**Kick-off: fast line-following robot kit**

Our customer supplies competition robots to schools and racing clubs. Their teams want a quick line follower that arrives built, so that they add only a battery and their own program. Plan for 200 a year.

**Track.** Indoor, dry and flat: a white line 20 mm wide on matt black. The robot must turn on the spot. It must still see the line when the line's middle is 50 mm to either side of the robot's own. It should also notice an obstacle 500 mm ahead.

**Pace.** On 11.1 V the free speed at the tread must be at least 6 m/s. With the battery on board it must accelerate at 5 m/s² up to 3 m/s.

**Battery.** Teams already own the packs: three cells, 11.1 V, 500 mAh, 45 g, 45 x 24 x 20 mm, with a two-pin plug on a 2.54 mm pitch. The robot must carry one and run from it.

**Size and mass.** At most 180 mm long, 170 mm wide and 45 mm high with the pack fitted, and at most 250 g without it.

**Use.** Programs load over USB-C. One switch must cut the drives. Between heats a team must be able to change a wheel or a motor with hand tools and no soldering. Some teams will want to measure each wheel's travel. Make provision for that; an accessory may complete it.

**Making it.** We have lathes, mills, a laser cutter, filament and resin printers, a small moulding press and an assembly bench with soldering. Outside firms supply us with circuit boards, sheet metal, castings, injection mouldings, springs, cable sets, motors and standard hardware.

The designer's answer:

**What the pace asks of each wheel**

With its pack the robot may weigh 295 g, but I aim for 220 g bare and 265 g loaded. The wheels and rotors must also be spun up, which acts like about 35 g more. So 5 m/s² takes 0.30 kg × 5 = 1.5 N, or 0.75 N at each of two driven tyres.

Turning on the spot settles the steering. A steered front wheel needs a servo and linkage and still has a turning circle. Two wheels driven separately need neither, and two fixed skids can carry the nose.

I choose a tyre of 31 mm and a bought 12 V gearmotor of 5,000 rpm, with 25 mN·m at stall. On 11.1 V it runs at 4,625 rpm, so the tread moves at π × 0.031 × 77 = 7.5 m/s. Stall torque falls to 23 mN·m, or 1.5 N at each tyre. The 0.75 N needed is half of that, so it is there up to half the free speed, 3.7 m/s. The current is then about 0.7 A a motor.

The gearbox has two 9:17 stages, 3.57 to 1. Without it the rotor gives under 10 mN·m, or 0.65 N at the tyre, which is too little. At 6 to 1 the robot would reach only 4.5 m/s.

**One board from wheels to nose**

The electronics need a board in any case. A separate chassis plate of the same outline would add 8,200 mm² × 1.6 mm × 1.85 g/cm³ = 24 g. That leaves 6 g of the limit for spacers and screws. So the circuit board is the chassis: FR4, 1.6 mm thick, four layers, with the motors on a rear deck, two rails 9.5 mm wide and a sensor bar in front.

Ten reflective line sensors sit under the bar at a pitch of 10 mm, so a 20 mm line covers about two of them. The outer ones are 45 mm from the middle and see a line whose middle is up to 55 mm off. Eight would reach only 45 mm.

They work best 3 to 4 mm above the floor. The skids are M3 pan-head screws on a 2.5 mm spacer and a washer, so their heads end 7.0 mm below the board's top. At the axle that face is 9.8 mm up, and the robot leans 1.3° nose down. The board's underside is then about 5.2 mm above the floor at the bar, and the sensors' faces about 3.5 mm. A washer more or less corrects it.

The rails alone are soft. One newton at the nose bends them by 80³ / (3 × 20,000 × 6.5) = 1.3 mm, so the nose would bounce on its skids. A board twice as thick costs another 24 g. Two acetal arms cost under 4 g. They lie 7 mm above the board, from brass posts on the deck to a housing on the nose, and act as a second chord about 9 mm from the board's middle. In hard braking the skids carry about 0.8 N, which puts 0.8 × 93 / 9 = 8 N into the pair.

**Room for the pack**

The pack stands across the deck between the posts, just ahead of the motors, on 2 mm double-sided foam tape. Fifty millimetres further forward it would shift the centre of mass by 45 × 50 / 265 = 8 mm and take load off the tyres. I put the centre of mass about 20 mm ahead of the axle, which leaves the tyres some 2.2 N.

A straight arm 5.2 mm wide from housing to post would just touch the pack's front corner. I give the arms an S-curve, which clears it by 1.0 mm.

**Holding a motor on a thin board**

The motor's can has two flats 12 mm apart. Laid on one, it puts the axle 6 mm above the board, and the flat resists the torque. A round can would need a hard clamp.

A printed PETG saddle goes over each can and is bolted flat to the board by four M3 screws at 0.2 N·m. If the print itself pressed the can, its tolerance would decide the force. So the seat clears the can by 0.15 mm at each side and 0.4 mm above, and a pad of firm silicone foam, squeezed from 1.5 to 1.0 mm, presses it down. I expect about 22 N, and 10 N at the loose end of the tolerances. Even 10 N × 4.8 mm, to the flat's edge, gives 48 mN·m against the 25 at stall. Two ribs stand in the can's vent slots and keep the motor from sliding out.

The gearbox hangs outside the board's edge. A plain hub beyond it would start 12 mm further out on each side and make the robot 172 mm wide. I hollow the hub so that it reaches back over the gearbox. The tyre's middle then lies 0.4 mm past the end of the shaft's bush.

The hubs are turned from aluminium 6061. The silicone tyres are moulded onto them and bonded, because at full speed they would stretch and lift.

**Processes for 200 robots**

At 400 saddles and 200 nose housings a year, filament printing needs no tools. It asks for flat bases and short bridges. The arms are laser-cut from sheet and countersunk from above. The tyres justify a small mould, since the bond and the smooth tread need one.

**Current, leads and sensors**

The pack feeds a slow 3 A fuse, reverse-polarity protection and the slide switch, then two 6 A bridges and a 5 V converter. Firmware cuts a motor that takes 1 A for half a second, or more than its rated 0.36 A for 20 seconds. Teams load their own programs, though, and without that cut a stalled motor takes 11.1 V × 1.4 A = 15 W, which never blows the 3 A fuse but can make the can hot enough to burn fingers. So a temperature switch on the board's underside, below each can, shuts off that motor's bridge whatever the program says. Copper in the board brings it the can's heat. A resistor sets the point at which it acts. That is to be found by test before we release the robot, to let hard driving pass and to act before the can is too hot to touch.

Each motor has two leads that end in a plug on an upright header. The line sensors' signals run as tracks along a rail, so the nose needs no harness. There, only the object sensor has leads, three short ones to a socket behind it.

That sensor is rated for 600 mm. Facing straight ahead on a nose that leans down, 13.5 mm up, it would look at the floor some 600 mm away. A few degrees of tilt cure that, so I rake its face 4° upward. At 22° the beam's axis would be about 200 mm up at 500 mm, and pass over low obstacles. The housing is 12.1 mm tall, which leaves a roof of 1.0 mm over the sensor's pocket. At 11.6 mm the roof would be 0.5 mm, too thin to print well.

A reflective sensor on each wing looks into the gap between saddle and hub. It counts once a striped ring, the accessory, is stuck to the hub's inner face.

**Building and mending**

The board is soldered first. The motors are laid on it, the saddles set over them, and the screws pushed up from below. There is under 1 mm between nut and arch, so pliers hold the nuts, not a socket. Wheels, posts, nose housing, arms and skids follow, and the motor plugs go on last.

A wheel comes off by one set screw, reached through a hole in the tyre. A motor comes out with its saddle's four screws and its plug.

**Check against the brief**

- Size: met, at 159 x 148 mm and about 37 mm high over the pack. The lead loops reach about 34 mm.
- Mass: met, at 220 g without the pack.
- Free speed: met, at 7.5 m/s.
- Acceleration: the motors have the force up to 3.7 m/s. The tyres need a friction coefficient of 1.33 / 2.2 = 0.6, to be tested on the track.
- Turning on the spot: met. At a grip of 0.6 the tyres turn it with 1.3 N × 63 mm = 82 mN·m. The skids resist with 0.4 N × 135 mm = 54 mN·m even at a friction coefficient of 1.
- Line 50 mm off: met by the layout, at 55 mm. The sensor gap is to be measured on each robot.
- Obstacle at 500 mm: met by the layout for obstacles taller than 37 mm, not assured for lower ones. The sensor is rated for 600 mm, and its tilt puts the beam's axis 13.5 + 500 × tan 2.7° = 37 mm up, so a lower obstacle is seen only if the beam spreads enough. The customer must still name the lowest obstacle, and the rake must suit it. Whether the floor triggers it is to be tested.
- Pack: it fits and has its header. Only the user's tape holds it, so that hold is to be tested. Teams should add no more than pack and program, so we must supply the tape, which the parts list lacks.
- USB-C loading: planned in the circuit, to be tested with the first boards. The socket isn't in the model yet; its place and the plug's room must be drawn first.
- Switch: met, it cuts the drives. It and the pack's header are rated for 3 A, though, and a fresh 12.6 V pack with both motors stalled gives about 3.3 A, logic included, until firmware or a temperature switch steps in. Before release the bridges need a hardware current limit that keeps the sum under 3 A, or switch and header a higher rating.
- Changing a wheel or motor: met. We supply spare motors with their leads and plug soldered on.
- Wheel travel: provided for. The sensors see the rings at a grazing angle, so the signal is to be tested.

The weakest point is a fall. Only the 1.6 mm board joins the two motors, so a hard landing on the tyres bows the deck. For a 500 mm fall with the pack on, I estimate up to 4,100 microstrain across the deck, against about 1,200 that soldered chips bear. That is unsolved: a brace must join the two saddles across the deck, within the 30 g still free, or the customer, not yet asked, must agree to go without. Until then I do not call the robot drop-proof, and I want a drop test on the first samples. The converter's stability is also to be measured on them.

design.py (build123d, millimetres) builds the pieces and their assembly, and ends with product, the parts list, where each made piece names the folder of its shop programs. Its other words: bodies: what moves as one, the first standing still; joins: how the copies of a body hold; joints: a tree, each at 0 in the pose drawn; couples: gears, screws, belts and cables; rolls: how it runs on the floor; cables: drawn only; order: each copy with the way it comes from, and how far; show: about six seconds of the product at work; along: threaded on before the wire is fixed; carries: the load of its use; yearly: how many are made in a year; spec: the ratings, loads, sizes and flows of such a product; drives: what moves each axis; tools: tool points with their payload. Part 1 of 2:

FILE: design.py
"""Fast line follower: a circuit board as chassis, two geared wheels, a braced nose with ten line sensors."""

import math

from build123d import *


# Deck coordinates: x rearward from the axle, y to the robot's right, z up from the board's top face.
BASE = (Align.CENTER, Align.CENTER, Align.MIN)
TOP = (Align.CENTER, Align.CENTER, Align.MAX)
UPSIDE_DOWN = Rot(180, 0, 0)
SIDES = (1, -1)  # right, left

# M3 fasteners
M3, M3_PITCH, M3_CORE, M3_CLEAR = 3, 0.5, 2.5, 3.4
NUT_AF, NUT_H = 5.5, 2.4  # ISO 4032
PAN_D, PAN_H, PAN_CROWN_D = 5.6, 2.4, 3.2  # ISO 7045
CSK_D, CSK_RIM = 5.5, 0.4  # ISO 7046
WASHER_D, WASHER_BORE, WASHER_T = 7, 3.2, 0.5  # ISO 7089
SPACER_D, SPACER_L = 6, 2.5  # under the bar; a washer more or less sets the line sensors' height
MOUNT_SCREW_L, SKID_SCREW_L, ARM_SCREW_L, NOSE_SCREW_L, SET_SCREW_L = 10, 8, 8, 10, 6
TAPPER_D, TAPPER_L, TAPPER_HEAD_D, TAPPER_HEAD_H = 2.2, 6.5, 4.2, 1.8  # ISO 7049, under the nose housing
DOWEL_D, DOWEL_L, DOWEL_CHAMFER = 2, 6, 0.2  # ISO 2338, under the nose housing

# Chassis board
BOARD_T, BOARD_HOLE_D = 1.6, 3.2
EAR_X, EAR_WAIST_X, EAR_Y = 17.3, 12.3, 45.4  # the ears under the motor mounts
EAR_EDGE = [(EAR_X, 22.7, 1), (EAR_WAIST_X, 27.7, 1), (EAR_WAIST_X, 33, 1), (EAR_X, 38, 1), (EAR_X, 42.4, 1), (14.3, EAR_Y, 1)]
NECK = [(-19.8, 20, 1), (-25.5, 21.4, 9), (-29.3, 27.5, 9)]
WING = [(-29.3, 40, 3), (-24.6, 44.7, 1), (-24.6, 62.7, 1.8), (-37.6, 49.5, 1)]
RAIL_IN_Y, RAIL_OUT_Y = 27.8, 37.3
BAR = [(-124.1, RAIL_OUT_Y, 2.5), (-121.4, 53.5, 0), (-133.3, 53.5, 10), (-141.4, 11.3, 0), (-139.6, 9.3, 0)]
DECK_FRONT = [(-47.3, 13, 1), (-49, 15, 1), (-49, 23.7, 1), (-42.6, 23.7, 2), (-42.6, RAIL_IN_Y, 2)]
BAR_BACK = [(-126.9, RAIL_IN_Y, 2), (-127.9, 22.2, 2), (-121.8, 22.2, 2.6), (-121.8, 16.8, 2.6), (-128.8, 16.8, 2.5), (-129.7, 11.2, 1.5), (-119.8, 11.2, 3)]
BOLT_X, BOLT_YS = 13.7, (18, 41)
POST_X, POST_Y = -32.7, 27.5
NOSE_SCREW_X, NOSE_SCREW_Y = -123.2, 7.4
SKID_X, SKID_Y = -125.7, 48
TAPPER_X, TAPPER_Y, TAPPER_HOLE_D = -130.5, 8.3, 2.4
DOWEL_X, DOWEL_Y, DOWEL_HOLE_D = -127, 5.9, 2.3
TAB_HOLE, TAB_HOLE_D = (-124.5, 19.5), 2.4  # spare plated holes
BAR_HOLE, BAR_HOLE_D = (-126.2, 39.8), 1.5
LINE_SENSORS, LINE_PITCH = 10, 10  # under the bar
BREAK_OFFS = [(-136.2, 38.3), (-112.7, RAIL_OUT_Y), (-56, RAIL_OUT_Y), (-34.2, 53), (-15.9, 24.1)]  # where the panel's tabs leave half holes in the edge
BITES, BITE_D, BITE_PITCH = 4, 0.6, 0.9

# Leaded parts on the board; headers and programming pads have the 2.54 standard grid
GRID, PIN, PIN_HOLE_D = 2.54, 0.64, 1
HEADER_H, PIN_UP, PIN_DOWN = 2.5, 8.5, 3
MOTOR_HEADER_X, MOTOR_HEADER_Y = -2, 13.8
BATTERY_HEADER = (-47, 18.3)
ISP_PADS = (-34.4, 44.1)
TEST_PADS = [(-33.3, -21), (-33.3, -23)]
PLUG_W, PLUG_T, PLUG_H, PLUG_LIP = 6.2, 3, 13.5, 0.3  # JST RCY socket housing
PLUG_GRIP = 0.04  # interference of contacts and pins
LEAD_D = 1.4
LEAD_LOOPS = [(1, -1, -5, 22, 2.4), (1, 1, 1.5, 22, 2.2), (-1, -1, -7, 22, 2.4), (-1, 1, 5.5, 19.8, 3.2)]  # side, front or rear tag, x and y of the loop, its rise
EYE_X, EYE_Y = -25.2, 49.5  # TCRT5000 wheel sensor, lying on its side
EYE_L, EYE_W, EYE_H, EYE_LENS_PITCH, EYE_LEAD, EYE_LEAD_X = 6, 10.2, 5.8, 5.5, 0.5, -2.1

# Controls. A slide switch is (width, length, height, knob, knob's height, travel)
POWER_SWITCH, POWER_PIN_PITCH, POWER_PIN_HOLE_D = (10.6, 5.2), 4.7, 1.6  # SS-12D10
POWER_SWITCH_SIZE, MODE_SWITCH_SIZE, COVER_T = (6.6, 12.7, 6.4, 3.9, 5.8, 3), (3.6, 9, 3.5, 1.5, 2, 2), 0.3
KNOB_GROOVES, KNOB_GROOVE_W = 4, 0.4  # across the power switch's knob
LEG_PITCH, LEG_W, LEG_L, LEG_T = 2.5, 0.6, 0.7, 0.3  # the small switches' solder legs
CONTROLS_X, MODE_SWITCH_Y = -16.4, 8.6
BUTTON_W, BUTTON_L, BUTTON_H, BUTTON_TOP = 3, 4, 1.6, 2.5
TRIMMER, TRIMMER_W, TRIMMER_H = (-33.7, -46.3), 4.5, 2.5

# Temperature switches, SOT-23-5, on the board's underside below the cans
CHIP_SIZE, CHIP_SPAN, CHIP_LEG_W, CHIP_LEG_H, CHIP_LEG_PITCH = (2.9, 1.6, 1.2), 2.8, 0.4, 0.6, 0.95

# The tall parts of the supply: (x, y, angle) of the four capacitors, and the converter's coil
CAPACITORS = [(-34.4, 35, 180), (-34.4, -35, 180), (3.4, 8.3, -90), (3.4, -8.3, 90)]
CAPACITOR_D, CAPACITOR_H, CAPACITOR_BASE_W, CAPACITOR_BASE_H, CAPACITOR_SOLE = 6.3, 7.7, 6.6, 1.2, 0.6
COIL, COIL_SIZE = (-40, 10.3), (7, 6.6, 3)

# Gearmotor: 050 can with a 16 spur gearbox. z runs outboard from the can's front face
CAN_D, CAN_FLATS, CAN_L, CAN_WALL, CAN_BOSS_D, CAN_BOSS_H = 15.4, 12, 25.4, 0.6, 5, 1.5
VENT_Z, VENT_W, VENT_X = -21.5, 2.4, 6.7  # a slot across each round side, at the brushes
CAP_T, CAP_PLUG, CAP_EDGE_R = 1, 1.6, 0.7
MAGNET_BORE, MAGNET_W, MAGNET_Z, MAGNET_L = 10, 9, -19, 16.5
ARMATURE_D, ROTOR_SHAFT_D, COMMUTATOR_D, BRUSH_Z = 9.4, 1.5, 3, -21.5
ROTOR_BUSH_D, ROTOR_BUSH_L = 4, 2
TAG_X, TAG_L, TAG_W, TAG_T, TAG_EYE_D = 6, 2.4, 1.6, 0.3, 0.8
GEARBOX_D, GEARBOX_L, SLEEVE_WALL, BACK_PLATE_T, BACK_RIM_T, FRONT_PLATE_Z = 16, 16, 0.4, 2, 0.8, 11
PILLAR_D, PILLAR_Y, LAY_PIN_D = 2.6, 5.5, 1.2
MODULE, PINION_TEETH, WHEEL_TEETH, SHIFT, BACKLASH = 0.3, 9, 17, 0.35, 0.05
LAY_X = MODULE * (PINION_TEETH + WHEEL_TEETH) / 2
STAGE = WHEEL_TEETH / PINION_TEETH
FIRST_MESH_Z, SECOND_MESH_Z = (2.4, 5.2), (6.4, 10.4)
SHAFT_D, SHAFT_FLAT, SHAFT_END, SHAFT_FLAT_L = 3, 1, 27.5, 8  # D shaft, 2.5 over the flat
OUT_BUSH_D, OUT_BUSH_END = 6, 17.2
CLIP_GROOVE_D, CLIP_D, CLIP_T = 2.3, 6, 0.6
RUN, END_PLAY = 0.04, 0.1
AXLE_Z = CAN_FLATS / 2

# Motor mount
MOUNT_R, MOUNT_H, MOUNT_Y0, MOUNT_CHAMFER = 10, 14.4, 20.3, 0.5
FOOT_H, FOOT_Y0, FOOT_IN_X = 4.2, 14.2, 9.6
SEAT_PLAY, ROOF_PLAY, MOUNT_LEAD_IN = 0.15, 0.4, 0.4  # beside and above the can: the print never presses it
KEY_W, KEY_DEPTH, KEY_H, KEY_PLAY = 1.8, 1.6, 10.4, 0.2  # two ribs stand in the can's slots, and keep the motor from sliding out
PAD_W, PAD_L, PAD_T, PAD_R, PAD_PLAY = 8, 20, 1.5, 1, 0.3
PAD_SQUEEZE = 0.5  # a third of the pad: about 22 N on the can, and 10 to 40 N if print and can are 0.3 off
PAD_Y, PAD_Z = (MOUNT_Y0 + EAR_Y) / 2, CAN_FLATS - PAD_SQUEEZE
ARROW_W, ARROW_L, ARROW_STROKE, ARROW_DEPTH, ARROW_YS = 6, 6.5, 1.2, 0.4, (23.8, 36.2)

# Wheel: z runs outboard from the hub's inner face
HUB_Y, HUB_D, HUB_L, HUB_RIM, HUB_CHAMFER = 52, 26, 22, 1, 0.4
HUB_SEAT_D = 25
RECESS_D, RECESS_DEPTH = 17.5, 12
DISH_D, DISH_DEPTH, DISH_RAMP = 21, 0.2, 0.6  # the outer face is faintly dished
FACE_HOLE_D, FACE_HOLE_DEPTH, FACE_HOLE_R, FACE_HOLE_STEP, FACE_HOLE_GROUPS = 2.4, 2.5, 7.5, 25, 3
DRILL_POINT = 118
SET_SCREW_Z, SET_THREAD_END, SET_CORE_END, SET_THREAD_START = 16.5, 0.2, -2, 8  # along the radius
TYRE_D, TYRE_LIP, TYRE_LIP_W, TYRE_LIP_FLAT = 31, 0.3, 2, 0.3
TYRE_W = HUB_L - 2 * HUB_RIM
TYRE_HOLE_D = 4.2  # wider than the hub's hole, so that the mould's pin has a land to shut on
WHEEL_ANGLES = (98, 85)

# Arms and posts
ARM_W, ARM_T, ARM_EYE_D, ARM_EYE_BLEND = 5.2, 2.5, 6, 15
ARM_SINK_D = 4.6
ARM_KNEES, ARM_BEND_RS = (-76.7, -45.7), (45, 42)
POST_AF, POST_H, POST_STUD_L, POST_THREAD_L = 4.7, 7, 5, 5.5
HEAD_TOP = POST_H + ARM_T + (CSK_D - ARM_SINK_D) / 2 + CSK_RIM  # the heads stand proud of the arms

# Nose housing and object sensor
NOSE_FRONT_X, NOSE_BACK_X, NOSE_W, NOSE_H, NOSE_R = -138.8, -119.8, 22.4, 12.1, 3
NOSE_KNEE_Z, NOSE_RAKE, NOSE_TOP_W, NOSE_TOP_BACK_X, NOSE_CHAMFER = 1.5, 4, 20.4, -121, 1.4
NOSE_CHEEK_X = -125.8
PILOT_D, TAPPER_PILOT_D, DOWEL_SEAT_D = 2.6, 1.95, 2.2
WINDOW_Z, WINDOW_PLAY, WINDOW_LEAD_IN, SENSOR_SETBACK = 6.7, 0.2, 0.3, 0.1
SENSOR_W, SENSOR_H, SENSOR_L = 11.6, 8.4, 5
SENSOR_EYE, SENSOR_EYES = 2, [(-3.6, 2), (-3.6, -2), (1.9, 2.2), (1.9, -0.7)]
ROOM_X0, ROOM_W, ROOM_H = -134, 6.4, 9  # for the sensor's lead and socket, open to the rear
SOCKET_X, SOCKET_L, SOCKET_W, SOCKET_H, SOCKET_WALL, SOCKET_PITCH = -120.8, 4.25, 5, 2.9, 0.5, 1  # JST SH, side entry; x of its mouth
SENSOR_PLUG_OUT, SENSOR_LEAD_D, SENSOR_LEAD_BEND = 2, 0.6, 2

# It stands on its tyres and skids, nose down by about a degree: the line sensors are 3.5 above the floor
AXLE_HEIGHT = TYRE_D / 2 + TYRE_LIP
SKID_HEAD_Z = -(BOARD_T + SPACER_L + WASHER_T)
PITCH = math.degrees(math.asin((AXLE_HEIGHT - AXLE_Z + SKID_HEAD_Z - PAN_H) / (PAN_CROWN_D / 2 - SKID_X)))
DECK = Pos(0, 0, AXLE_HEIGHT) * Rot(0, -PITCH, 0) * Pos(0, 0, -AXLE_Z)


def both_sides(x, y):
    return [(x, side * y) for side in SIDES]


def mirrored(half):
    """A closed run of corners (x, y, radius) from its right half."""
    return [*half, *[(x, -y, r) for x, y, r in reversed(half)]]


def ends_swapped(corners):
    return [(-x, y, r) for x, y, r in reversed(corners)]


BOARD_OUTLINE = mirrored([*EAR_EDGE, *ends_swapped(EAR_EDGE[1:]), *NECK, *WING, (WING[-1][0], RAIL_OUT_Y, 4.5), *BAR])
BOARD_WINDOW = mirrored([*DECK_FRONT, *BAR_BACK])
MOUNT_BOLTS = [(end * BOLT_X, y) for y in BOLT_YS for end in (-1, 1)]
BOLTS = [(x, side * y) for side in SIDES for x, y in MOUNT_BOLTS]
POSTS, NOSE_SCREWS, SKIDS = both_sides(POST_X, POST_Y), both_sides(NOSE_SCREW_X, NOSE_SCREW_Y), both_sides(SKID_X, SKID_Y)
SCREW_HOLES, TAPPERS, DOWELS = BOLTS + POSTS + SKIDS, both_sides(TAPPER_X, TAPPER_Y), both_sides(DOWEL_X, DOWEL_Y)
HEADERS = [*[(x, y, 0) for x, y in both_sides(MOTOR_HEADER_X, MOTOR_HEADER_Y)], (*BATTERY_HEADER, 90)]
EYE_LEADS = [(EYE_LEAD_X + row * GRID / 2, lens * EYE_LENS_PITCH / 2) for lens in (1, -1) for row in (-1, 1)]
ISP_HOLES = [(ISP_PADS[0] + column * GRID / 2, ISP_PADS[1] + row * GRID) for row in (-1, 0, 1) for column in (1, -1)]  # AVR ISP-6, pins 1 to 6, for a plug from above
FACE_HOLE_ANGLES = [(group + 0.5) * 360 / FACE_HOLE_GROUPS + k * FACE_HOLE_STEP for group in range(FACE_HOLE_GROUPS) for k in (-1, 0, 1)]
RAKE = math.radians(NOSE_RAKE)
SENSOR_FACE = Plane((NOSE_FRONT_X + (WINDOW_Z - NOSE_KNEE_Z) * math.tan(RAKE), 0, WINDOW_Z), x_dir=(0, -1, 0), z_dir=(-math.cos(RAKE), 0, math.sin(RAKE)))


def rounded(corners):
    """A sketch through corners (x, y, radius)."""
    with BuildSketch() as sketch:
        with BuildLine():
            FilletPolyline([(x, y) for x, y, _ in corners], radius=[r for *_, r in corners], close=True)
        make_face()
    return sketch.sketch if sketch.face().normal_at().Z > 0 else Sketch([-sketch.face()])


def turned(profile):
    """A solid of revolution about z, from points (radius, z)."""
    with BuildPart() as part:
        with BuildSketch(Plane.XZ):
            Polygon(*profile, align=None)
        revolve(axis=Axis.Z)
    return part.part


def drilled(d, depth):
    """The room that a twist drill leaves, from z = 0 down."""
    return turned([(0, 0), (0, -depth - d / 2 / math.tan(math.radians(DRILL_POINT / 2))), (d / 2, -depth), (d / 2, 0)])


# ---------------------------------------------------------------- made pieces


def bites():
    """The middles of the half holes, in rows along the board's edge."""
    edges, places = rounded(BOARD_OUTLINE).edges().filter_by(GeomType.LINE), []
    for site in (Vector(place) for tab in BREAK_OFFS for place in both_sides(*tab)):
        edge = edges.sort_by_distance(site)[0]
        middle = edge.closest_points(site)[0]
        places += [middle + (edge % 0) * BITE_PITCH * (k - (BITES - 1) / 2) for k in range(BITES)]
    return places


def make_chassis_board():
    half_holes = bites()
    with BuildPart() as board:
        with BuildSketch():
            add(rounded(BOARD_OUTLINE))
            add(rounded(BOARD_WINDOW), mode=Mode.SUBTRACT)
            for places, d in ((SCREW_HOLES, BOARD_HOLE_D), (TAPPERS, TAPPER_HOLE_D), (DOWELS, DOWEL_HOLE_D), (both_sides(*TAB_HOLE), TAB_HOLE_D),
                              (both_sides(*BAR_HOLE), BAR_HOLE_D), (ISP_HOLES + TEST_PADS, PIN_HOLE_D), (half_holes, BITE_D)):
                with Locations(places):
                    Circle(d / 2, mode=Mode.SUBTRACT)
            with Locations([Location((x, y), angle) for x, y, angle in HEADERS]), GridLocations(GRID, 0, 2, 1):
                Circle(PIN_HOLE_D / 2, mode=Mode.SUBTRACT)
            with Locations(both_sides(EYE_X, EYE_Y)), Locations(EYE_LEADS):
                Circle(PIN_HOLE_D / 2, mode=Mode.SUBTRACT)
            with Locations(POWER_SWITCH), GridLocations(0, POWER_PIN_PITCH, 1, 3):
                Circle(POWER_PIN_HOLE_D / 2, mode=Mode.SUBTRACT)
        extrude(amount=BOARD_T)
    return board.part


def make_motor_mount():
    """An arch on two lobed feet, which are bolted flat to the board. It is set over the can from above, and its pad presses the can's flat onto the board."""
    half_foot = [(FOOT_IN_X, MOUNT_Y0, 0), (FOOT_IN_X, FOOT_Y0, 0.6), (EAR_X, FOOT_Y0, 0.6), *EAR_EDGE]
    seat = CAN_D / 2 + SEAT_PLAY
    with BuildPart() as mount:
        with BuildSketch(Plane.XZ.offset(-MOUNT_Y0)):
            with Locations((0, AXLE_Z)):
                Circle(MOUNT_R)
                Rectangle(2 * MOUNT_R, AXLE_Z, align=(Align.CENTER, Align.MAX))
            Rectangle(3 * MOUNT_R, MOUNT_H, align=(Align.CENTER, Align.MIN), mode=Mode.INTERSECT)
        extrude(amount=MOUNT_Y0 - EAR_Y)
        chamfer([edge for edge in mount.edges().filter_by(Plane.XZ) if edge.center().Z > 1], MOUNT_CHAMFER)
        with BuildSketch():
            add(rounded(half_foot + ends_swapped(half_foot)))
        extrude(amount=FOOT_H)
        # Seat of the 050 can, open below, with a lead-in; its roof is higher over the pad
        pocket = PAD_L + 2 * PAD_PLAY
        for y, length, roof in ((0, 2 * EAR_Y, CAN_FLATS + ROOF_PLAY), (PAD_Y - pocket / 2, pocket, PAD_Z + PAD_T)):
            with BuildSketch(Plane.XZ.offset(-y)):
                with Locations((0, AXLE_Z + ROOF_PLAY)):
                    Circle(seat)
                    Rectangle(2 * seat, CAN_FLATS, align=(Align.CENTER, Align.MAX))
                Trapezoid(2 * (seat + MOUNT_LEAD_IN), MOUNT_LEAD_IN, 45, align=(Align.CENTER, Align.MIN))
                Rectangle(3 * seat, roof, align=(Align.CENTER, Align.MIN), mode=Mode.INTERSECT)
            extrude(amount=-length, mode=Mode.SUBTRACT)
        # The ribs for the can's slots, tapered at their lower ends
        with BuildSketch(*[Plane.YZ.offset(x) for x in (VENT_X + KEY_PLAY, -VENT_X - KEY_PLAY - KEY_DEPTH)]):
            with Locations((EAR_Y + VENT_Z, 0)):
                half = [(KEY_W / 2 - MOUNT_LEAD_IN / 2, 0), (KEY_W / 2, 2 * MOUNT_LEAD_IN), (KEY_W / 2, KEY_H)]
                Polygon(*half, *[(-y, z) for y, z in reversed(half)], align=None)
        extrude(amount=KEY_DEPTH)
        with BuildSketch():
            with Locations(MOUNT_BOLTS):
                Circle(M3_CLEAR / 2)
        extrude(amount=FOOT_H, mode=Mode.SUBTRACT)
        # Two arrows point to the wheel's end
        crotch = ARROW_L * (1 - 2 * ARROW_STROKE / ARROW_W)
        with BuildSketch(Plane.XY.offset(MOUNT_H)):
            with Locations([(0, y) for y in ARROW_YS]):
                Polygon((ARROW_W / 2, 0), (0, ARROW_L), (-ARROW_W / 2, 0), (ARROW_STROKE - ARROW_W / 2, 0), (0, crotch), (ARROW_W / 2 - ARROW_STROKE, 0), align=None)
        extrude(amount=-ARROW_DEPTH, mode=Mode.SUBTRACT)
    return mount.part


def make_motor_pad():
    """Self-adhesive, at its free thickness."""
    with BuildPart() as pad:
        with BuildSketch():
            RectangleRounded(PAD_W, PAD_L, PAD_R)
        extrude(amount=PAD_T)
    return pad.part


def make_wheel_hub():
    """Hollowed to reach back over the gearbox; the tyre is moulded on between two rims."""
    rim, seat, recess, bore, c = HUB_D / 2, HUB_SEAT_D / 2, RECESS_D / 2, SHAFT_D / 2, HUB_CHAMFER
    with BuildPart() as hub:
        add(turned([
            (recess + c, 0), (rim - c, 0), (rim, c), (rim, HUB_RIM), (seat, HUB_RIM), (seat, HUB_L - HUB_RIM), (rim, HUB_L - HUB_RIM),
            (rim, HUB_L - c), (rim - c, HUB_L), (DISH_D / 2, HUB_L), (DISH_D / 2 - DISH_RAMP, HUB_L - DISH_DEPTH), (bore, HUB_L - DISH_DEPTH),
            (bore, RECESS_DEPTH + c), (bore + c, RECESS_DEPTH), (recess, RECESS_DEPTH), (recess, c)]))
        with Locations([Rot(0, 0, angle) * Pos(FACE_HOLE_R, 0, HUB_L) for angle in FACE_HOLE_ANGLES]):
            add(drilled(FACE_HOLE_D, FACE_HOLE_DEPTH), mode=Mode.SUBTRACT)
        # M3 for the set screw, opened out at the top
        with Locations(Pos(seat, 0, SET_SCREW_Z) * Rot(0, 90, 0)):
            add(drilled(M3_CORE, seat - SET_CORE_END), mode=Mode.SUBTRACT)
            Cylinder(M3 / 2, seat - SET_THREAD_END, align=TOP, mode=Mode.SUBTRACT)
            add(drilled(M3_CLEAR, seat - SET_THREAD_START), mode=Mode.SUBTRACT)
    return hub.part


def make_tyre():
    """A smooth band whose edges flare a little. It is bonded to the hub, or it would lift off at full speed."""
    bore, tread, lip = HUB_SEAT_D / 2, TYRE_D / 2, TYRE_D / 2 + TYRE_LIP
    with BuildPart() as tyre:
        with BuildSketch(Plane.XZ):
            with BuildLine():
                Polyline((lip, TYRE_W - TYRE_LIP_FLAT), (lip, TYRE_W), (bore, TYRE_W), (bore, 0), (lip, 0), (lip, TYRE_LIP_FLAT))
                TangentArc((tread, TYRE_LIP_W), (lip, TYRE_LIP_FLAT), tangent=(0, -1))
                Line((tread, TYRE_LIP_W), (tread, TYRE_W - TYRE_LIP_W))
                TangentArc((tread, TYRE_W - TYRE_LIP_W), (lip, TYRE_W - TYRE_LIP_FLAT), tangent=(0, 1))
            make_face()
        revolve(axis=Axis.Z)
        with Locations(Pos(0, 0, SET_SCREW_Z - HUB_RIM) * Rot(0, 90, 0)):
            Cylinder(TYRE_HOLE_D / 2, TYRE_D, align=BASE, mode=Mode.SUBTRACT)
    return tyre.part


def make_arm():
    """Straight from the nose, then an S-curve out to the post. This is the right arm; its underside is flat, and bears on post and housing."""
    eyes = [NOSE_SCREWS[0], POSTS[0]]
    with BuildPart() as arm:
        with BuildSketch() as outline:
            with BuildLine() as middle:
                FilletPolyline(eyes[0], (ARM_KNEES[0], NOSE_SCREW_Y), (ARM_KNEES[1], POST_Y), eyes[1], radius=ARM_BEND_RS)
            SlotArc(middle.wire(), ARM_W)
            with Locations(eyes):
                Circle(ARM_EYE_D / 2)
            necks = [v for v in outline.vertices() if any(abs(math.dist((v.X, v.Y), eye) - ARM_EYE_D / 2) < 0.01 and abs(v.Y - eye[1]) > 1 for eye in eyes)]
            fillet(necks, ARM_EYE_BLEND)
        extrude(amount=ARM_T, dir=(0, 0, 1))
        with Locations(eyes), Locations((0, 0, ARM_T)):
            CounterSinkHole(BOARD_HOLE_D / 2, ARM_SINK_D / 2, counter_sink_angle=90)
    return arm.part


def make_mirrored_arm():
    """The left arm."""
    with BuildPart() as arm:
        add(make_arm())
        mirror(about=Plane.XZ, mode=Mode.REPLACE)
    return arm.part


def make_nose_housing():
    """A raked block with the sensor's pocket in front and a seat for each arm behind."""
    top_front = NOSE_FRONT_X + (NOSE_H - NOSE_KNEE_Z) * math.tan(RAKE)
    with BuildPart() as nose:
        foot = (NOSE_FRONT_X, NOSE_BACK_X, NOSE_W)
        for z, front, back, width in ((0, *foot), (NOSE_KNEE_Z, *foot), (NOSE_H, top_front, NOSE_TOP_BACK_X, NOSE_TOP_W)):
            with BuildSketch(Plane.XY.offset(z)):
                with Locations(((front + back) / 2, 0)):
                    RectangleRounded(back - front, width, NOSE_R)
        loft(ruled=True)
        with BuildSketch(Plane.YZ):
            with Locations([(side * NOSE_TOP_W / 2, NOSE_H + NOSE_CHAMFER) for side in SIDES]):
                RegularPolygon(2 * NOSE_CHAMFER, 4)
        extrude(amount=NOSE_FRONT_X, mode=Mode.SUBTRACT)
        # Seats of the arms, and their screws. The side wall ends at the eye, where it would be thinner than a bead
        seat = ARM_EYE_D + 2 * WINDOW_PLAY
        with BuildSketch(Plane.XY.offset(POST_H)):
            with Locations([(x + seat / 2, y) for x, y in NOSE_SCREWS]):
                SlotCenterToCenter(seat, seat)
            with Locations(both_sides(NOSE_CHEEK_X, NOSE_SCREW_Y + seat / 2)):
                Rectangle(2 * seat, seat, align=(Align.MIN, Align.CENTER))
        extrude(amount=NOSE_H, mode=Mode.SUBTRACT)
        with Locations(NOSE_SCREWS):
            Cylinder(PILOT_D / 2, POST_H, align=BASE, mode=Mode.SUBTRACT)
        with Locations(TAPPERS):
            Cylinder(TAPPER_PILOT_D / 2, TAPPER_L, align=BASE, mode=Mode.SUBTRACT)
        with Locations(DOWELS):
            Cylinder(DOWEL_SEAT_D / 2, DOWEL_L - BOARD_T, align=BASE, mode=Mode.SUBTRACT)
        # Sensor pocket with its lead-in, and the room for lead and socket
        with BuildSketch(SENSOR_FACE.offset(1)):
            Rectangle(SENSOR_W + 2 * WINDOW_PLAY, SENSOR_H + 2 * WINDOW_PLAY)
        extrude(amount=-(1 + SENSOR_SETBACK + SENSOR_L), mode=Mode.SUBTRACT)
        with BuildSketch(SENSOR_FACE):
            Rectangle(SENSOR_W + 2 * (WINDOW_PLAY + WINDOW_LEAD_IN), SENSOR_H + 2 * (WINDOW_PLAY + WINDOW_LEAD_IN))
        extrude(amount=-WINDOW_LEAD_IN, taper=45, mode=Mode.SUBTRACT)
        with Locations((ROOM_X0, 0, 0)):
            Box(NOSE_W, ROOM_W, ROOM_H, align=(Align.MIN, Align.CENTER, Align.MIN), mode=Mode.SUBTRACT)
    return nose.part


# ---------------------------------------------------------------- the bought gearmotor


def can_section(inset=0):
    with BuildSketch() as section:
        Circle(CAN_D / 2 - inset)
        Rectangle(2 * CAN_D, CAN_FLATS - 2 * inset, mode=Mode.INTERSECT)
    return section.sketch


def gear(teeth, shift, z0, z1):
    """Involute spur teeth of 20 degrees, with one tooth on +x."""
    pressure, pitch = math.radians(20), MODULE * teeth / 2
    base, root, tip = pitch * math.cos(pressure), pitch + MODULE * (shift - 1.25), pitch + MODULE * (shift + 1)
    involute = lambda r: math.tan(a := math.acos(min(base / r, 1))) - a
    half = lambda r: (MODULE * (math.pi / 2 + 2 * shift * math.tan(pressure)) - BACKLASH / 2) / (2 * pitch) + involute(pitch) - involute(r)
    radii = [max(base, root) + (tip - max(base, root)) * k / 2 for k in range(3)]
    with BuildPart() as part:
        with BuildSketch(Plane.XY.offset(z0)):
            with BuildLine():
                for k in range(teeth):
                    at = lambda r, way, n=k: Vector(r, 0).rotate(Axis.Z, 360 * n / teeth + way * math.degrees(half(r)))
                    ThreePointArc(*[at(r, -1) for r in radii])
                    Line(at(tip, -1), at(tip, 1))
                    ThreePointArc(*[at(r, 1) for r in radii])
                    Polyline(at(radii[0], 1), at(root, 1), at(root, -1, k + 1), at(radii[0], -1, k + 1))
            make_face()
        extrude(amount=z1 - z0)
    return part.part


def ring(d, bore, z0, z1):
    return turned([(bore / 2, z0), (d / 2, z0), (d / 2, z1), (bore / 2, z1)])


def make_motor_can():
    with BuildPart() as can:
        extrude(can_section(), -CAN_L)
        with BuildSketch(Plane.XY.offset(-CAN_WALL)):
            add(can_section(CAN_WALL))
        extrude(amount=-CAN_L, mode=Mode.SUBTRACT)
        Cylinder(CAN_BOSS_D / 2, CAN_BOSS_H, align=BASE)
        Hole(ROTOR_BUSH_D / 2)
        with Locations((0, 0, VENT_Z)), PolarLocations(VENT_X, 2):
            Box(CAN_D, CAN_D, VENT_W, align=(Align.MIN, Align.CENTER, Align.CENTER), mode=Mode.SUBTRACT)
    return can.part


def make_motor_magnet():
    with BuildPart() as magnet:
        with BuildSketch(Plane.XY.offset(MAGNET_Z)):
            Circle(CAN_D / 2 - CAN_WALL)
            Circle(MAGNET_BORE / 2, mode=Mode.SUBTRACT)
            Rectangle(CAN_D, MAGNET_W, align=(Align.MIN, Align.CENTER), mode=Mode.INTERSECT)
        extrude(amount=MAGNET_L)
    return magnet.part


def make_brush_cap():
    """z = 0 is the can's open end."""
    with BuildPart() as cap:
        extrude(can_section(), -CAP_T)
        fillet(cap.edges().group_by(Axis.Z)[0], CAP_EDGE_R)
        extrude(can_section(CAN_WALL), CAP_PLUG)
        add(ring(CAN_BOSS_D, 0, -CAP_T - CAN_WALL, 0))
        add(ring(ROTOR_BUSH_D, 0, CAP_PLUG - ROTOR_BUSH_L, CAP_PLUG), mode=Mode.SUBTRACT)
        with GridLocations(2 * TAG_X, 0, 2, 1):
            Box(TAG_T, TAG_W, CAN_L, mode=Mode.SUBTRACT)
    return cap.part


def make_motor_brush():
    """Solder tag, leaf and carbon in one."""
    carbon, tag_end = 1.6, -CAN_L - CAP_T - TAG_L
    leaf_y = COMMUTATOR_D / 2 + carbon
    with BuildPart() as brush:
        with Locations((TAG_X, 0, tag_end)):
            Box(TAG_T, TAG_W, BRUSH_Z + carbon / 2 - tag_end, align=BASE)
        with Locations((TAG_X, 0, tag_end + TAG_W / 2)):
            Cylinder(TAG_EYE_D / 2, TAG_W, rotation=(0, 90, 0), mode=Mode.SUBTRACT)
        with BuildSketch(Plane.XY.offset(BRUSH_Z)):
            outer, inner = TAG_X + TAG_T / 2, TAG_X - TAG_T / 2
            Polygon((inner, 0), (outer, 0), (outer, leaf_y), (0, leaf_y), (0, leaf_y - TAG_T), (inner, leaf_y - TAG_T), align=None)
            Rectangle(carbon, leaf_y, align=(Align.CENTER, Align.MIN))
            Circle(COMMUTATOR_D / 2, mode=Mode.SUBTRACT)
        extrude(amount=carbon / 2, both=True)
    return brush.part


def make_rotor_bush():
    return ring(ROTOR_BUSH_D, ROTOR_SHAFT_D, 0, ROTOR_BUSH_L)


def make_motor_rotor():
    """Shaft, three wound poles, commutator and pinion."""
    shoe, tooth, coil, overhang = 0.7, 1.4, 3.4, 1.5
    with BuildPart() as rotor:
        add(ring(ROTOR_SHAFT_D - RUN, 0, CAP_PLUG - ROTOR_BUSH_L - CAN_L + END_PLAY, FIRST_MESH_Z[1]))
        with BuildSketch(Plane.XY.offset(MAGNET_Z + overhang)):
            Circle(ARMATURE_D / 2)
            Circle(ARMATURE_D / 2 - shoe, mode=Mode.SUBTRACT)
            with PolarLocations(ARMATURE_D / 2, 3, start_angle=60):
                Rectangle(3 * shoe, tooth, mode=Mode.SUBTRACT)
            with PolarLocations(0, 3):
                Rectangle(ARMATURE_D / 2 - shoe / 2, tooth, align=(Align.MIN, Align.CENTER))
        extrude(amount=MAGNET_L - 2 * overhang)
        with BuildSketch(*[Plane.YZ.rotated((0, 0, angle)).offset(tooth) for angle in (0, 120, 240)]):
            with Locations((0, MAGNET_Z + MAGNET_L / 2)):
                RectangleRounded(coil, MAGNET_L, tooth)
        extrude(amount=2)
        add(ring(COMMUTATOR_D, 0, CAP_PLUG - CAN_L + END_PLAY, MAGNET_Z))
        add(ring(COMMUTATOR_D, 0, MAGNET_Z + MAGNET_L, CAN_BOSS_H - ROTOR_BUSH_L - END_PLAY))
        add(gear(PINION_TEETH, SHIFT, *FIRST_MESH_Z))
    return rotor.part


def make_gearbox_frame():
    """Back plate with two spacers and the cluster gear's pin."""
    with BuildPart() as frame:
        add(ring(GEARBOX_D, CAN_BOSS_D, 0, BACK_RIM_T))
        add(ring(GEARBOX_D - 2 * SLEEVE_WALL, CAN_BOSS_D, 0, BACK_PLATE_T))
        with GridLocations(0, 2 * PILLAR_Y, 1, 2):
            Cylinder(PILLAR_D / 2, FRONT_PLATE_Z, align=BASE)
            Cylinder(LAY_PIN_D / 2, GEARBOX_L, align=BASE)
        with Locations((LAY_X, 0)):
            Cylinder((LAY_PIN_D - RUN) / 2, GEARBOX_L, align=BASE)
    return frame.part


def make_gearbox_plate():
    with BuildPart() as plate:
        add(ring(GEARBOX_D - 2 * SLEEVE_WALL, OUT_BUSH_D, FRONT_PLATE_Z, GEARBOX_L))
        with Locations((0, PILLAR_Y), (0, -PILLAR_Y), (LAY_X, 0)):
            Hole(LAY_PIN_D / 2)
    return plate.part


def make_gearbox_sleeve():
    return ring(GEARBOX_D, GEARBOX_D - 2 * SLEEVE_WALL, BACK_RIM_T, GEARBOX_L)


def make_output_bush():
    return ring(OUT_BUSH_D, SHAFT_D, FRONT_PLATE_Z, OUT_BUSH_END)


def make_cluster_gear():
    with BuildPart() as cluster:
        add(ring(2, 0, BACK_PLATE_T + END_PLAY, FRONT_PLATE_Z - END_PLAY))
        add(gear(WHEEL_TEETH, -SHIFT, *FIRST_MESH_Z))
        add(gear(PINION_TEETH, SHIFT, FIRST_MESH_Z[1], SECOND_MESH_Z[1]))
        Hole(LAY_PIN_D / 2)
    return cluster.part


def make_output_shaft():
    """With its gear and its retaining clip."""
    r, lead_in = (SHAFT_D - RUN) / 2, 0.3
    with BuildPart() as shaft:
        add(turned([(0, SECOND_MESH_Z[0]), (r, SECOND_MESH_Z[0]), (r, SHAFT_END - lead_in), (r - lead_in, SHAFT_END), (0, SHAFT_END)]))
        add(gear(WHEEL_TEETH, -SHIFT, *SECOND_MESH_Z))
        add(ring(SHAFT_D + 1, 0, SECOND_MESH_Z[1], FRONT_PLATE_Z - END_PLAY))
        add(ring(CLIP_D, CLIP_GROOVE_D, OUT_BUSH_END + END_PLAY, OUT_BUSH_END + END_PLAY + CLIP_T))
        with Locations((SHAFT_FLAT, 0, SHAFT_END)):
            Box(SHAFT_D, SHAFT_D, SHAFT_FLAT_L, align=(Align.MIN, Align.CENTER, Align.MAX), mode=Mode.SUBTRACT)
    return shaft.part


# ---------------------------------------------------------------- bought electric parts


def make_header():
    with BuildPart() as header:
        with GridLocations(GRID, 0, 2, 1):
            Box(GRID, GRID, HEADER_H, align=BASE)
        chamfer(header.edges().filter_by(Axis.Z), 0.4)
        with GridLocations(GRID, 0, 2, 1):
            Box(PIN - PLUG_GRIP, PIN - PLUG_GRIP, HEADER_H, align=BASE, mode=Mode.SUBTRACT)
    return header.part


def make_header_pin():
    with BuildPart() as pin:
        with Locations((0, 0, -PIN_DOWN)):
            Box(PIN, PIN, PIN_DOWN + PIN_UP, align=BASE)
        chamfer(pin.edges().filter_by(Plane.XY), 0.15)
    return pin.part


def make_slide_switch(width, length, height, knob, knob_h, travel, pins=0):
    """Case and knob, which stands at the -y end of its travel."""
    with BuildPart() as switch:
        Box(width, length, height, align=BASE)
        add(make_switch_cover(width, length, height, knob, knob_h, travel), mode=Mode.SUBTRACT)
        with Locations((0, 0, height)):
            Box(knob, knob + travel, COVER_T, align=TOP, mode=Mode.SUBTRACT)
        with Locations((0, -travel / 2, height - COVER_T)):
            Box(knob, knob, knob_h + COVER_T, align=BASE)
        chamfer(switch.edges().group_by(Axis.Z)[-1], knob / 10)
        if pins:
            with GridLocations(0, POWER_PIN_PITCH, 1, pins):
                Box(0.8, 1.3, PIN_DOWN, align=TOP)
            with Locations((0, -travel / 2, height + knob_h)), GridLocations(0, knob / (KNOB_GROOVES + 1), 1, KNOB_GROOVES):
                Box(knob, KNOB_GROOVE_W, KNOB_GROOVE_W, rotation=(45, 0, 0), mode=Mode.SUBTRACT)
    return switch.part


def make_switch_leg():
    """A solder leg of the small switch. It leaves the case along +x."""
    with BuildPart() as leg:
        Box(LEG_L, LEG_W, LEG_T, align=(Align.MIN, Align.CENTER, Align.MIN))
        Box(LEG_T, LEG_W, 4 * LEG_T, align=(Align.MIN, Align.CENTER, Align.MIN))
        fillet(leg.edges().filter_by(Axis.Y).sort_by_distance((LEG_T, 0, LEG_T))[0], LEG_T)
    return leg.part


def make_switch_cover(width, length, height, knob, _knob_h, travel):
    """A steel channel with the knob's slot; on the small switch it folds down the ends, on the large one down the sides."""
    large = knob > MODE_SWITCH_SIZE[3]
    with BuildPart() as cover:
        with Locations((0, 0, height)):
            Box(width, length, 0.8 * height, align=TOP)
            Box(knob, knob + travel, COVER_T, align=TOP, mode=Mode.SUBTRACT)
        Box(width - 2 * COVER_T * large, length - 2 * COVER_T * (not large), height - COVER_T, align=BASE, mode=Mode.SUBTRACT)
        with Locations([(0, y, height / 2) for y in ((-length / 4, length / 4) if large else (0,))]):  # the catches' windows
            Box(*((width, 2.4) if large else (1.2, length)), height / 3, mode=Mode.SUBTRACT)
    return cover.part


def make_start_button():
    with BuildPart() as button:
        Box(BUTTON_W, BUTTON_L, BUTTON_H, align=BASE)
        with BuildSketch():
            RectangleRounded(BUTTON_W - 0.8, BUTTON_L - 1.2, 0.8)
        extrude(amount=BUTTON_TOP)
        fillet(button.edges().group_by(Axis.Z)[-1], 0.2)
    return button.part


def make_trimmer():
    """Its slotted rotor lies sunk in the top."""
    with BuildPart() as trimmer:
        Box(TRIMMER_W, TRIMMER_W, TRIMMER_H, align=BASE)
        add(ring(3.2, 2.4, TRIMMER_H - 0.4, TRIMMER_H), mode=Mode.SUBTRACT)
        with Locations((0, 0, TRIMMER_H)):
            Box(2.4, 0.5, 0.5, align=TOP, mode=Mode.SUBTRACT)
            with GridLocations(0, TRIMMER_W, 1, 2):  # recesses for the cover's clips
                Box(1.8, 0.6, TRIMMER_H / 2, align=TOP, mode=Mode.SUBTRACT)
    return trimmer.part


def make_temperature_switch():
    """Three legs on one side, two on the other."""
    with BuildPart() as switch:
        Box(*CHIP_SIZE, align=BASE)
        with Locations([(k * CHIP_LEG_PITCH, side * CHIP_SIZE[1] / 2) for side in SIDES for k in (-1, 0, 1) if k or side > 0]):
            Box(CHIP_LEG_W, CHIP_SPAN - CHIP_SIZE[1], CHIP_LEG_H, align=BASE)
    return switch.part


def make_capacitor():
    r, groove = CAPACITOR_D / 2, CAPACITOR_BASE_H + 1
    with BuildPart() as capacitor:
        add(turned([(0, CAPACITOR_SOLE), (r, CAPACITOR_SOLE), (r, groove - 0.5), (r - 0.3, groove), (r, groove + 0.5), (r, CAPACITOR_H), (0, CAPACITOR_H)]))
        fillet(capacitor.edges().sort_by(Axis.Z)[-1], 0.4)
    return capacitor.part


def make_capacitor_base():
    """Its cut corners mark plus."""
    with BuildPart() as base:
        Box(CAPACITOR_BASE_W, CAPACITOR_BASE_W, CAPACITOR_BASE_H, align=BASE)
        chamfer(base.edges().filter_by(Axis.Z).group_by(Axis.X)[0], 1)
        add(make_capacitor(), mode=Mode.SUBTRACT)
    return base.part


def make_coil():
    with BuildPart() as coil:
        with BuildSketch():
            RectangleRounded(*COIL_SIZE[:2], 0.6)
        extrude(amount=COIL_SIZE[2])
        with GridLocations(COIL_SIZE[0], 0, 2, 1):  # the terminals, folded down its ends
            Box(0.4, 3, 1.8, align=BASE)
    return coil.part


def make_motor_plug():
    with BuildPart() as plug:
        Box(PLUG_W, PLUG_T, PLUG_H, align=BASE)
        with Locations((0, 0, PLUG_H)):
            Box(PLUG_W + 2 * PLUG_LIP, PLUG_T + 2 * PLUG_LIP, 1, align=TOP)
            with GridLocations(GRID, 0, 2, 1):
                Box(2, 2.2, 3, align=TOP, mode=Mode.SUBTRACT)
        with Locations((0, PLUG_T / 2, PLUG_H - 1)), GridLocations(PLUG_W - 1, 0, 2, 1):  # key ribs
            Box(1, 2 * PLUG_LIP, PLUG_H / 3, align=TOP)
        with Locations((0, PLUG_T / 2, PLUG_H / 4)), GridLocations(GRID, 0, 2, 1):  # windows of the contacts' lances
            Box(1.2, 1, 2.5, mode=Mode.SUBTRACT)
        with GridLocations(GRID, 0, 2, 1):
            Box(PIN - PLUG_GRIP, PIN - PLUG_GRIP, PIN_UP - HEADER_H + 1, align=BASE, mode=Mode.SUBTRACT)
    return plug.part


def make_wheel_sensor():
    """Emitter and receiver look rearward."""
    lens, case_l, middle = 3, EYE_L - 1.2, EYE_H / 2
    with BuildPart() as sensor:
        with BuildSketch(Plane.YZ):
            with Locations((0, middle)):
                add(rounded(mirrored([(-EYE_W / 2, 1.9, 0.5), (-2.5, middle, 0.5), (2.5, middle, 0.5), (EYE_W / 2, 1.9, 0.5)])))
        extrude(amount=case_l)
        with Locations((0, 0, middle)):
            Box(EYE_L, 1, EYE_H, align=(Align.MIN, Align.CENTER, Align.CENTER))  # the screen between the lenses
            with GridLocations(0, EYE_LENS_PITCH, 1, 2):
                Box(2, lens + 0.4, lens + 0.4, mode=Mode.SUBTRACT)
                with Locations((case_l - 0.3, 0, 0)):
                    Sphere(lens / 2, rotation=(0, 90, 0))
            with Locations([(0, 0, end * (middle - 0.5)) for end in SIDES]):  # snap pegs
                Box(5, 1.6, 1)
        with Locations([(0, y) for _, y in EYE_LEADS[::2]]):
            add([make_sensor_pin(x) for x, _ in EYE_LEADS[:2]], mode=Mode.SUBTRACT)
    return sensor.part


def make_sensor_pin(x):
    """A lead of the wheel sensor, bent down into the board."""
    z = EYE_H / 2 + EYE_LEAD_X - x
    with BuildPart() as pin:
        with BuildSketch(Plane.XZ):
            with BuildLine() as lead:
                FilletPolyline((2, z), (x, z), (x, -PIN_DOWN + EYE_LEAD), radius=0.8)
            SlotArc(lead.wire(), EYE_LEAD)
        extrude(amount=EYE_LEAD / 2, both=True)
    return pin.part


def make_object_sensor():
    """z = 0 is its face, with four square windows and a groove round the receiver's."""
    with BuildPart() as sensor:
        with BuildSketch():
            RectangleRounded(SENSOR_W, SENSOR_H, 0.8)
        extrude(amount=-SENSOR_L)
        chamfer(sensor.edges().group_by(Axis.Z)[-1], 0.3)
        with Locations(SENSOR_EYES):
            Box(SENSOR_EYE, SENSOR_EYE, 1.2, align=TOP, mode=Mode.SUBTRACT)
        x, y = SENSOR_EYES[-1]
        with BuildSketch():
            with BuildLine() as groove:
                FilletPolyline((x - SENSOR_EYE, y + 0.5), (x - SENSOR_EYE, y - SENSOR_EYE), (x + SENSOR_EYE, y - SENSOR_EYE), (x + SENSOR_EYE, y + 0.5), radius=1.7)
            SlotArc(groove.wire(), 0.4)
        extrude(amount=0.3, both=True, mode=Mode.SUBTRACT)
    return sensor.part


def make_sensor_socket():
    """x = 0 is its mouth, which faces rearward."""
    with BuildPart() as socket:
        Box(SOCKET_L, SOCKET_W, SOCKET_H, align=(Align.MAX, Align.CENTER, Align.MIN))
        with Locations((0, 0, SOCKET_WALL)):
            Box(SOCKET_L - 2 * SOCKET_WALL, SOCKET_W - 2 * SOCKET_WALL, SOCKET_H - 2 * SOCKET_WALL, align=(Align.MAX, Align.CENTER, Align.MIN), mode=Mode.SUBTRACT)
    return socket.part


def make_sensor_plug():
    """x = 0 is the socket's mouth."""
    with BuildPart() as plug:
        with Locations((0, 0, SOCKET_H / 2)):
            Box(SOCKET_L - 2 * SOCKET_WALL, SOCKET_W - 2 * SOCKET_WALL + PLUG_GRIP, SOCKET_H - 2 * SOCKET_WALL + PLUG_GRIP, align=(Align.MAX, Align.CENTER, Align.CENTER))
            chamfer(plug.edges().group_by(Axis.X)[0], 0.3)
            Box(SENSOR_PLUG_OUT, SOCKET_W, SOCKET_H - SOCKET_WALL, align=(Align.MIN, Align.CENTER, Align.CENTER))
    return plug.part


# ---------------------------------------------------------------- fasteners


def shank(length):
    return [(0, -length), (M3 / 2 - 0.35, -length), (M3 / 2, 0.35 - length)]


def cross_recess(z):
    with BuildPart() as recess:
        add(turned([(0, z - 1.7), (0.5, z - 1.7), (1.6, z), (0, z)]))
        with BuildSketch(Plane.XY.offset(z)):
            Rectangle(4, 0.8)
            Rectangle(0.8, 4)
        extrude(amount=-2, mode=Mode.INTERSECT)
    return recess.part


def make_pan_screw(length):
    with BuildPart() as screw:
        with BuildSketch(Plane.XZ):
            with BuildLine():
                Polyline((PAN_CROWN_D / 2, PAN_H), (0, PAN_H), *shank(length), (M3 / 2, 0), (PAN_D / 2, 0), (PAN_D / 2, 1))
                TangentArc((PAN_D / 2, 1), (PAN_CROWN_D / 2, PAN_H), tangent=(0, 1))
            make_face()
        revolve(axis=Axis.Z)
        add(cross_recess(PAN_H), mode=Mode.SUBTRACT)
    return screw.part

def make_countersunk_screw(length):
    """z = 0 is the top of the head."""
    with BuildPart() as screw:
        add(turned([*shank(length), (M3 / 2, -CSK_RIM - (CSK_D - M3) / 2), (CSK_D / 2, -CSK_RIM), (CSK_D / 2, 0), (0, 0)]))
        fillet(screw.edges().filter_by(GeomType.CIRCLE).sort_by(Axis.Z)[-1], CSK_RIM * 0.75)
        add(cross_recess(0), mode=Mode.SUBTRACT)
    return screw.part


def make_tapping_screw():
    with BuildPart() as screw:
        add(turned([(0, -TAPPER_L), (TAPPER_D / 2, TAPPER_D - TAPPER_L), (TAPPER_D / 2, 0), (0, 0)]))
        Cylinder(TAPPER_HEAD_D / 2, TAPPER_HEAD_H, align=BASE)
        fillet(screw.edges().sort_by(Axis.Z)[-1], 0.9)
        add(cross_recess(TAPPER_HEAD_H + 0.6), mode=Mode.SUBTRACT)
    return screw.part


def make_dowel():
    with BuildPart() as dowel:
        Cylinder(DOWEL_D / 2, DOWEL_L, align=BASE)
        chamfer(dowel.edges().filter_by(GeomType.CIRCLE), DOWEL_CHAMFER)
    return dowel.part


def make_set_screw():
    with BuildPart() as screw:
        add(turned([*shank(SET_SCREW_L), (M3 / 2, 0), (0, 0)]))
        with BuildSketch():
            RegularPolygon(0.75, 6, major_radius=False)
        extrude(amount=-2, mode=Mode.SUBTRACT)
    return screw.part


def make_nut():
    corner = NUT_AF * 0.6
    bevel = (corner - NUT_AF / 2 + 0.05) * math.tan(math.radians(30))
    with BuildPart() as nut:
        with BuildSketch():
            RegularPolygon(NUT_AF / 2, 6, major_radius=False)
        extrude(amount=NUT_H)
        flat = NUT_AF / 2 - 0.05
        add(turned([(M3 / 2, 0), (flat, 0), (corner, bevel), (corner, NUT_H - bevel), (flat, NUT_H), (M3 / 2, NUT_H)]), mode=Mode.INTERSECT)
    return nut.part


def make_washer():
    return ring(WASHER_D, WASHER_BORE, 0, WASHER_T)


def make_skid_spacer():
    return ring(SPACER_D, WASHER_BORE, 0, SPACER_L)


def make_post():
    with BuildPart() as post:
        with BuildSketch():
            RegularPolygon(POST_AF / 2, 6, major_radius=False, rotation=30)
        extrude(amount=POST_H)
        add(turned([*shank(POST_STUD_L), (M3 / 2, 0), (0, 0)]))
        add(ring(M3, 0, POST_H - POST_THREAD_L, POST_H), mode=Mode.SUBTRACT)
    return post.part


# ---------------------------------------------------------------- places

DRIVE_SIDES = [DECK, DECK * Rot(0, 0, 180)]  # the left drive is the right one turned half round
MOTORS = [side * Plane((0, EAR_Y, AXLE_Z), x_dir=(1, 0, 0), z_dir=(0, 1, 0)).location for side in DRIVE_SIDES]
SHAFTS = [motor * Rot(0, 0, angle) for motor, angle in zip(MOTORS, WHEEL_ANGLES)]
CLUSTERS = [motor * Pos(LAY_X, 0, 0) * Rot(0, 0, -angle * STAGE) for motor, angle in zip(MOTORS, WHEEL_ANGLES)]
ROTORS = [motor * Rot(0, 0, angle * STAGE**2) for motor, angle in zip(MOTORS, WHEEL_ANGLES)]
HUBS = [shaft * Pos(0, 0, HUB_Y - EAR_Y) for shaft in SHAFTS]
PAIR = [Rot(0, 0, 0), Rot(0, 0, 180)]


def on_deck(places, z=0):
    return [DECK * Pos(x, y, z) for x, y in places]


HEADER_PLACES = [DECK * Pos(x, y, 0) * Rot(0, 0, angle) for x, y, angle in HEADERS]
CAPACITOR_PLACES = [DECK * Pos(x, y, 0) * Rot(0, 0, angle) for x, y, angle in CAPACITORS]
EYE_PLACES = on_deck(both_sides(EYE_X, EYE_Y))
MODE_SWITCH_PLACES = [place * turn for place, turn in zip(on_deck(both_sides(CONTROLS_X, MODE_SWITCH_Y)), reversed(PAIR))]
LEG_PLACES = [place * Rot(0, 0, 180) * Pos(MODE_SWITCH_SIZE[0] / 2, k * LEG_PITCH) for place in on_deck(both_sides(CONTROLS_X, MODE_SWITCH_Y)) for k in (-1, 0, 1)]


def point(x, y, z, frame=DECK):
    return list((frame * Pos(x, y, z)).position)


def way(x, y, z, frame=DECK):
    return list(((frame * Pos(x, y, z)).position - frame.position).normalized())


def copies(name, *numbers):
    return [f"{name}-{n}" for n in numbers]


if __name__ == "__main__":
    mount, hub, tyre, nut, washer, post = make_motor_mount(), make_wheel_hub(), make_tyre(), make_nut(), make_washer(), make_post()
    can, magnet, cap, brush, bush, rotor = make_motor_can(), make_motor_magnet(), make_brush_cap(), make_motor_brush(), make_rotor_bush(), make_motor_rotor()
    frame, plate, sleeve, output_bush, cluster, shaft = make_gearbox_frame(), make_gearbox_plate(), make_gearbox_sleeve(), make_output_bush(), make_cluster_gear(), make_output_shaft()
    header, plug, wheel_sensor, set_screw = make_header(), make_motor_plug(), make_wheel_sensor(), make_set_screw()
    mount_screw, skid_screw, tapper = make_pan_screw(MOUNT_SCREW_L), make_pan_screw(SKID_SCREW_L), make_tapping_screw()
    arm_screw, nose_screw = make_countersunk_screw(ARM_SCREW_L), make_countersunk_screw(NOSE_SCREW_L)
    header_pin, long_pin, short_pin = make_header_pin(), make_sensor_pin(EYE_LEADS[0][0]), make_sensor_pin(EYE_LEADS[1][0])
    spacer, capacitor, capacitor_base = make_skid_spacer(), make_capacitor(), make_capacitor_base()
    mode_switch, mode_cover = make_slide_switch(*MODE_SWITCH_SIZE), make_switch_cover(*MODE_SWITCH_SIZE)
    pad, dowel, leg, temperature_switch = make_motor_pad(), make_dowel(), make_switch_leg(), make_temperature_switch()
    assembly = Compound(children=[
        DECK * Pos(0, 0, -BOARD_T) * make_chassis_board(),  # Chassis board-1
        *[side * mount for side in DRIVE_SIDES],  # Motor mount
        *[side * Pos(0, PAD_Y, PAD_Z) * pad for side in DRIVE_SIDES],  # Motor pad
        *[motor * can for motor in MOTORS],  # Motor can
        *[motor * turn * magnet for motor in MOTORS for turn in PAIR],  # Motor magnet
        *[motor * Pos(0, 0, -CAN_L) * cap for motor in MOTORS],  # Brush cap
        *[motor * turn * brush for motor in MOTORS for turn in PAIR],  # Motor brush
        *[motor * Pos(0, 0, z - ROTOR_BUSH_L) * bush for motor in MOTORS for z in (CAN_BOSS_H, CAP_PLUG - CAN_L)],  # Rotor bush
        *[place * rotor for place in ROTORS],  # Motor rotor
        *[motor * frame for motor in MOTORS],  # Gearbox frame
        *[motor * plate for motor in MOTORS],  # Gearbox plate
        *[motor * sleeve for motor in MOTORS],  # Gearbox sleeve
        *[motor * output_bush for motor in MOTORS],  # Output bush
        *[place * cluster for place in CLUSTERS],  # Cluster gear
        *[place * shaft for place in SHAFTS],  # Output shaft
        *[place * hub for place in HUBS],  # Wheel hub
        *[place * Pos(0, 0, HUB_RIM) * tyre for place in HUBS],  # Tyre
        *[place * Pos(SHAFT_FLAT + SET_SCREW_L, 0, SET_SCREW_Z) * Rot(0, 90, 0) * set_screw for place in HUBS],  # Set screw
        *[place * UPSIDE_DOWN * mount_screw for place in on_deck(BOLTS, -BOARD_T)],  # Mount screw
        *[place * nut for place in on_deck(BOLTS, FOOT_H)],  # Nut
        *[place * post for place in on_deck(POSTS)],  # Post
        *[place * nut for place in on_deck(POSTS, -BOARD_T - NUT_H)],  # Nut
        *[place * Rot(0, 0, 15) * nut for place in on_deck(SKIDS)],  # Nut
        *[place * spacer for place in on_deck(SKIDS, -BOARD_T - SPACER_L)],  # Skid spacer
        *[place * washer for place in on_deck(SKIDS, SKID_HEAD_Z)],  # Skid washer
        *[place * UPSIDE_DOWN * skid_screw for place in on_deck(SKIDS, SKID_HEAD_Z)],  # Skid screw
        DECK * make_nose_housing(),  # Nose housing-1
        *[place * dowel for place in on_deck(DOWELS, -BOARD_T)],  # Dowel
        DECK * SENSOR_FACE.offset(-SENSOR_SETBACK).location * make_object_sensor(),  # Object sensor-1
        DECK * Pos(SOCKET_X, 0, 0) * make_sensor_socket(),  # Sensor socket-1
        DECK * Pos(SOCKET_X, 0, 0) * make_sensor_plug(),  # Sensor plug-1
        *[place * UPSIDE_DOWN * tapper for place in on_deck(TAPPERS, -BOARD_T)],  # Housing screw
        DECK * Pos(0, 0, POST_H) * make_arm(),  # Arm-1
        DECK * Pos(0, 0, POST_H) * make_mirrored_arm(),  # Mirrored arm-1
        *[place * arm_screw for place in on_deck(POSTS, HEAD_TOP)],  # Arm screw
        *[place * nose_screw for place in on_deck(NOSE_SCREWS, HEAD_TOP)],  # Nose screw
        *[place * header for place in HEADER_PLACES],  # Header
        *[place * Pos(end * GRID / 2, 0) * header_pin for place in HEADER_PLACES for end in SIDES],  # Header pin
        *[place * plug for place in on_deck(both_sides(MOTOR_HEADER_X, MOTOR_HEADER_Y), HEADER_H)],  # Motor plug
        *[place * wheel_sensor for place in EYE_PLACES],  # Wheel sensor
        *[place * Pos(0, lens * EYE_LENS_PITCH / 2) * long_pin for place in EYE_PLACES for lens in SIDES],  # Long sensor pin
        *[place * Pos(0, lens * EYE_LENS_PITCH / 2) * short_pin for place in EYE_PLACES for lens in SIDES],  # Short sensor pin
        DECK * Pos(POWER_SWITCH) * make_slide_switch(*POWER_SWITCH_SIZE, pins=3),  # Power switch-1
        DECK * Pos(POWER_SWITCH) * make_switch_cover(*POWER_SWITCH_SIZE),  # Power switch cover-1
        *[place * mode_switch for place in MODE_SWITCH_PLACES],  # Mode switch
        *[place * mode_cover for place in MODE_SWITCH_PLACES],  # Mode switch cover
        *[place * leg for place in LEG_PLACES],  # Mode switch leg
        DECK * Pos(CONTROLS_X, 0) * make_start_button(),  # Start button-1
        DECK * Pos(TRIMMER) * make_trimmer(),  # Trimmer-1
        *[place * capacitor for place in CAPACITOR_PLACES],  # Capacitor
        *[place * capacitor_base for place in CAPACITOR_PLACES],  # Capacitor base
        DECK * Pos(COIL) * make_coil(),  # Coil-1
        *[place * UPSIDE_DOWN * temperature_switch for place in on_deck(both_sides(0, EAR_Y - CAN_L / 2), -BOARD_T)],  # Temperature switch
    ])

# ---------------------------------------------------------------- product

UP, DOWN = way(0, 0, 1), way(0, 0, -1)
NAMES = ("right", "left")
MOTOR_RPM, RATED_NM, STALL_NM = 5000, 0.006, 0.025  # the torques are those of an 8 ohm winding behind 3.57 to 1; all at 12 V
# The pack, 20 along x, 45 along y and 24 high, stands across the deck between the arms' posts, 7 ahead of the start button's middle.
# Its user sticks it to the tops of U1, U2, U3 and Q1 with 2 mm double-sided foam tape, cut out round the coil: 120 mm2 for 0.6 N
BATTERY_KG, BATTERY_MIDDLE = 0.045, (-33.5, 0, 15.2)
GEARMOTOR = "16 mm spur gearbox motor 12 V 5000 rpm 1.5 A stall"
EYE, HEADER, CAPACITOR = "reflective sensor TCRT5000", "pin header 2 x 2.54, 3 A", "electrolytic capacitor 100 uF 35 V, 6.3 x 7.7"
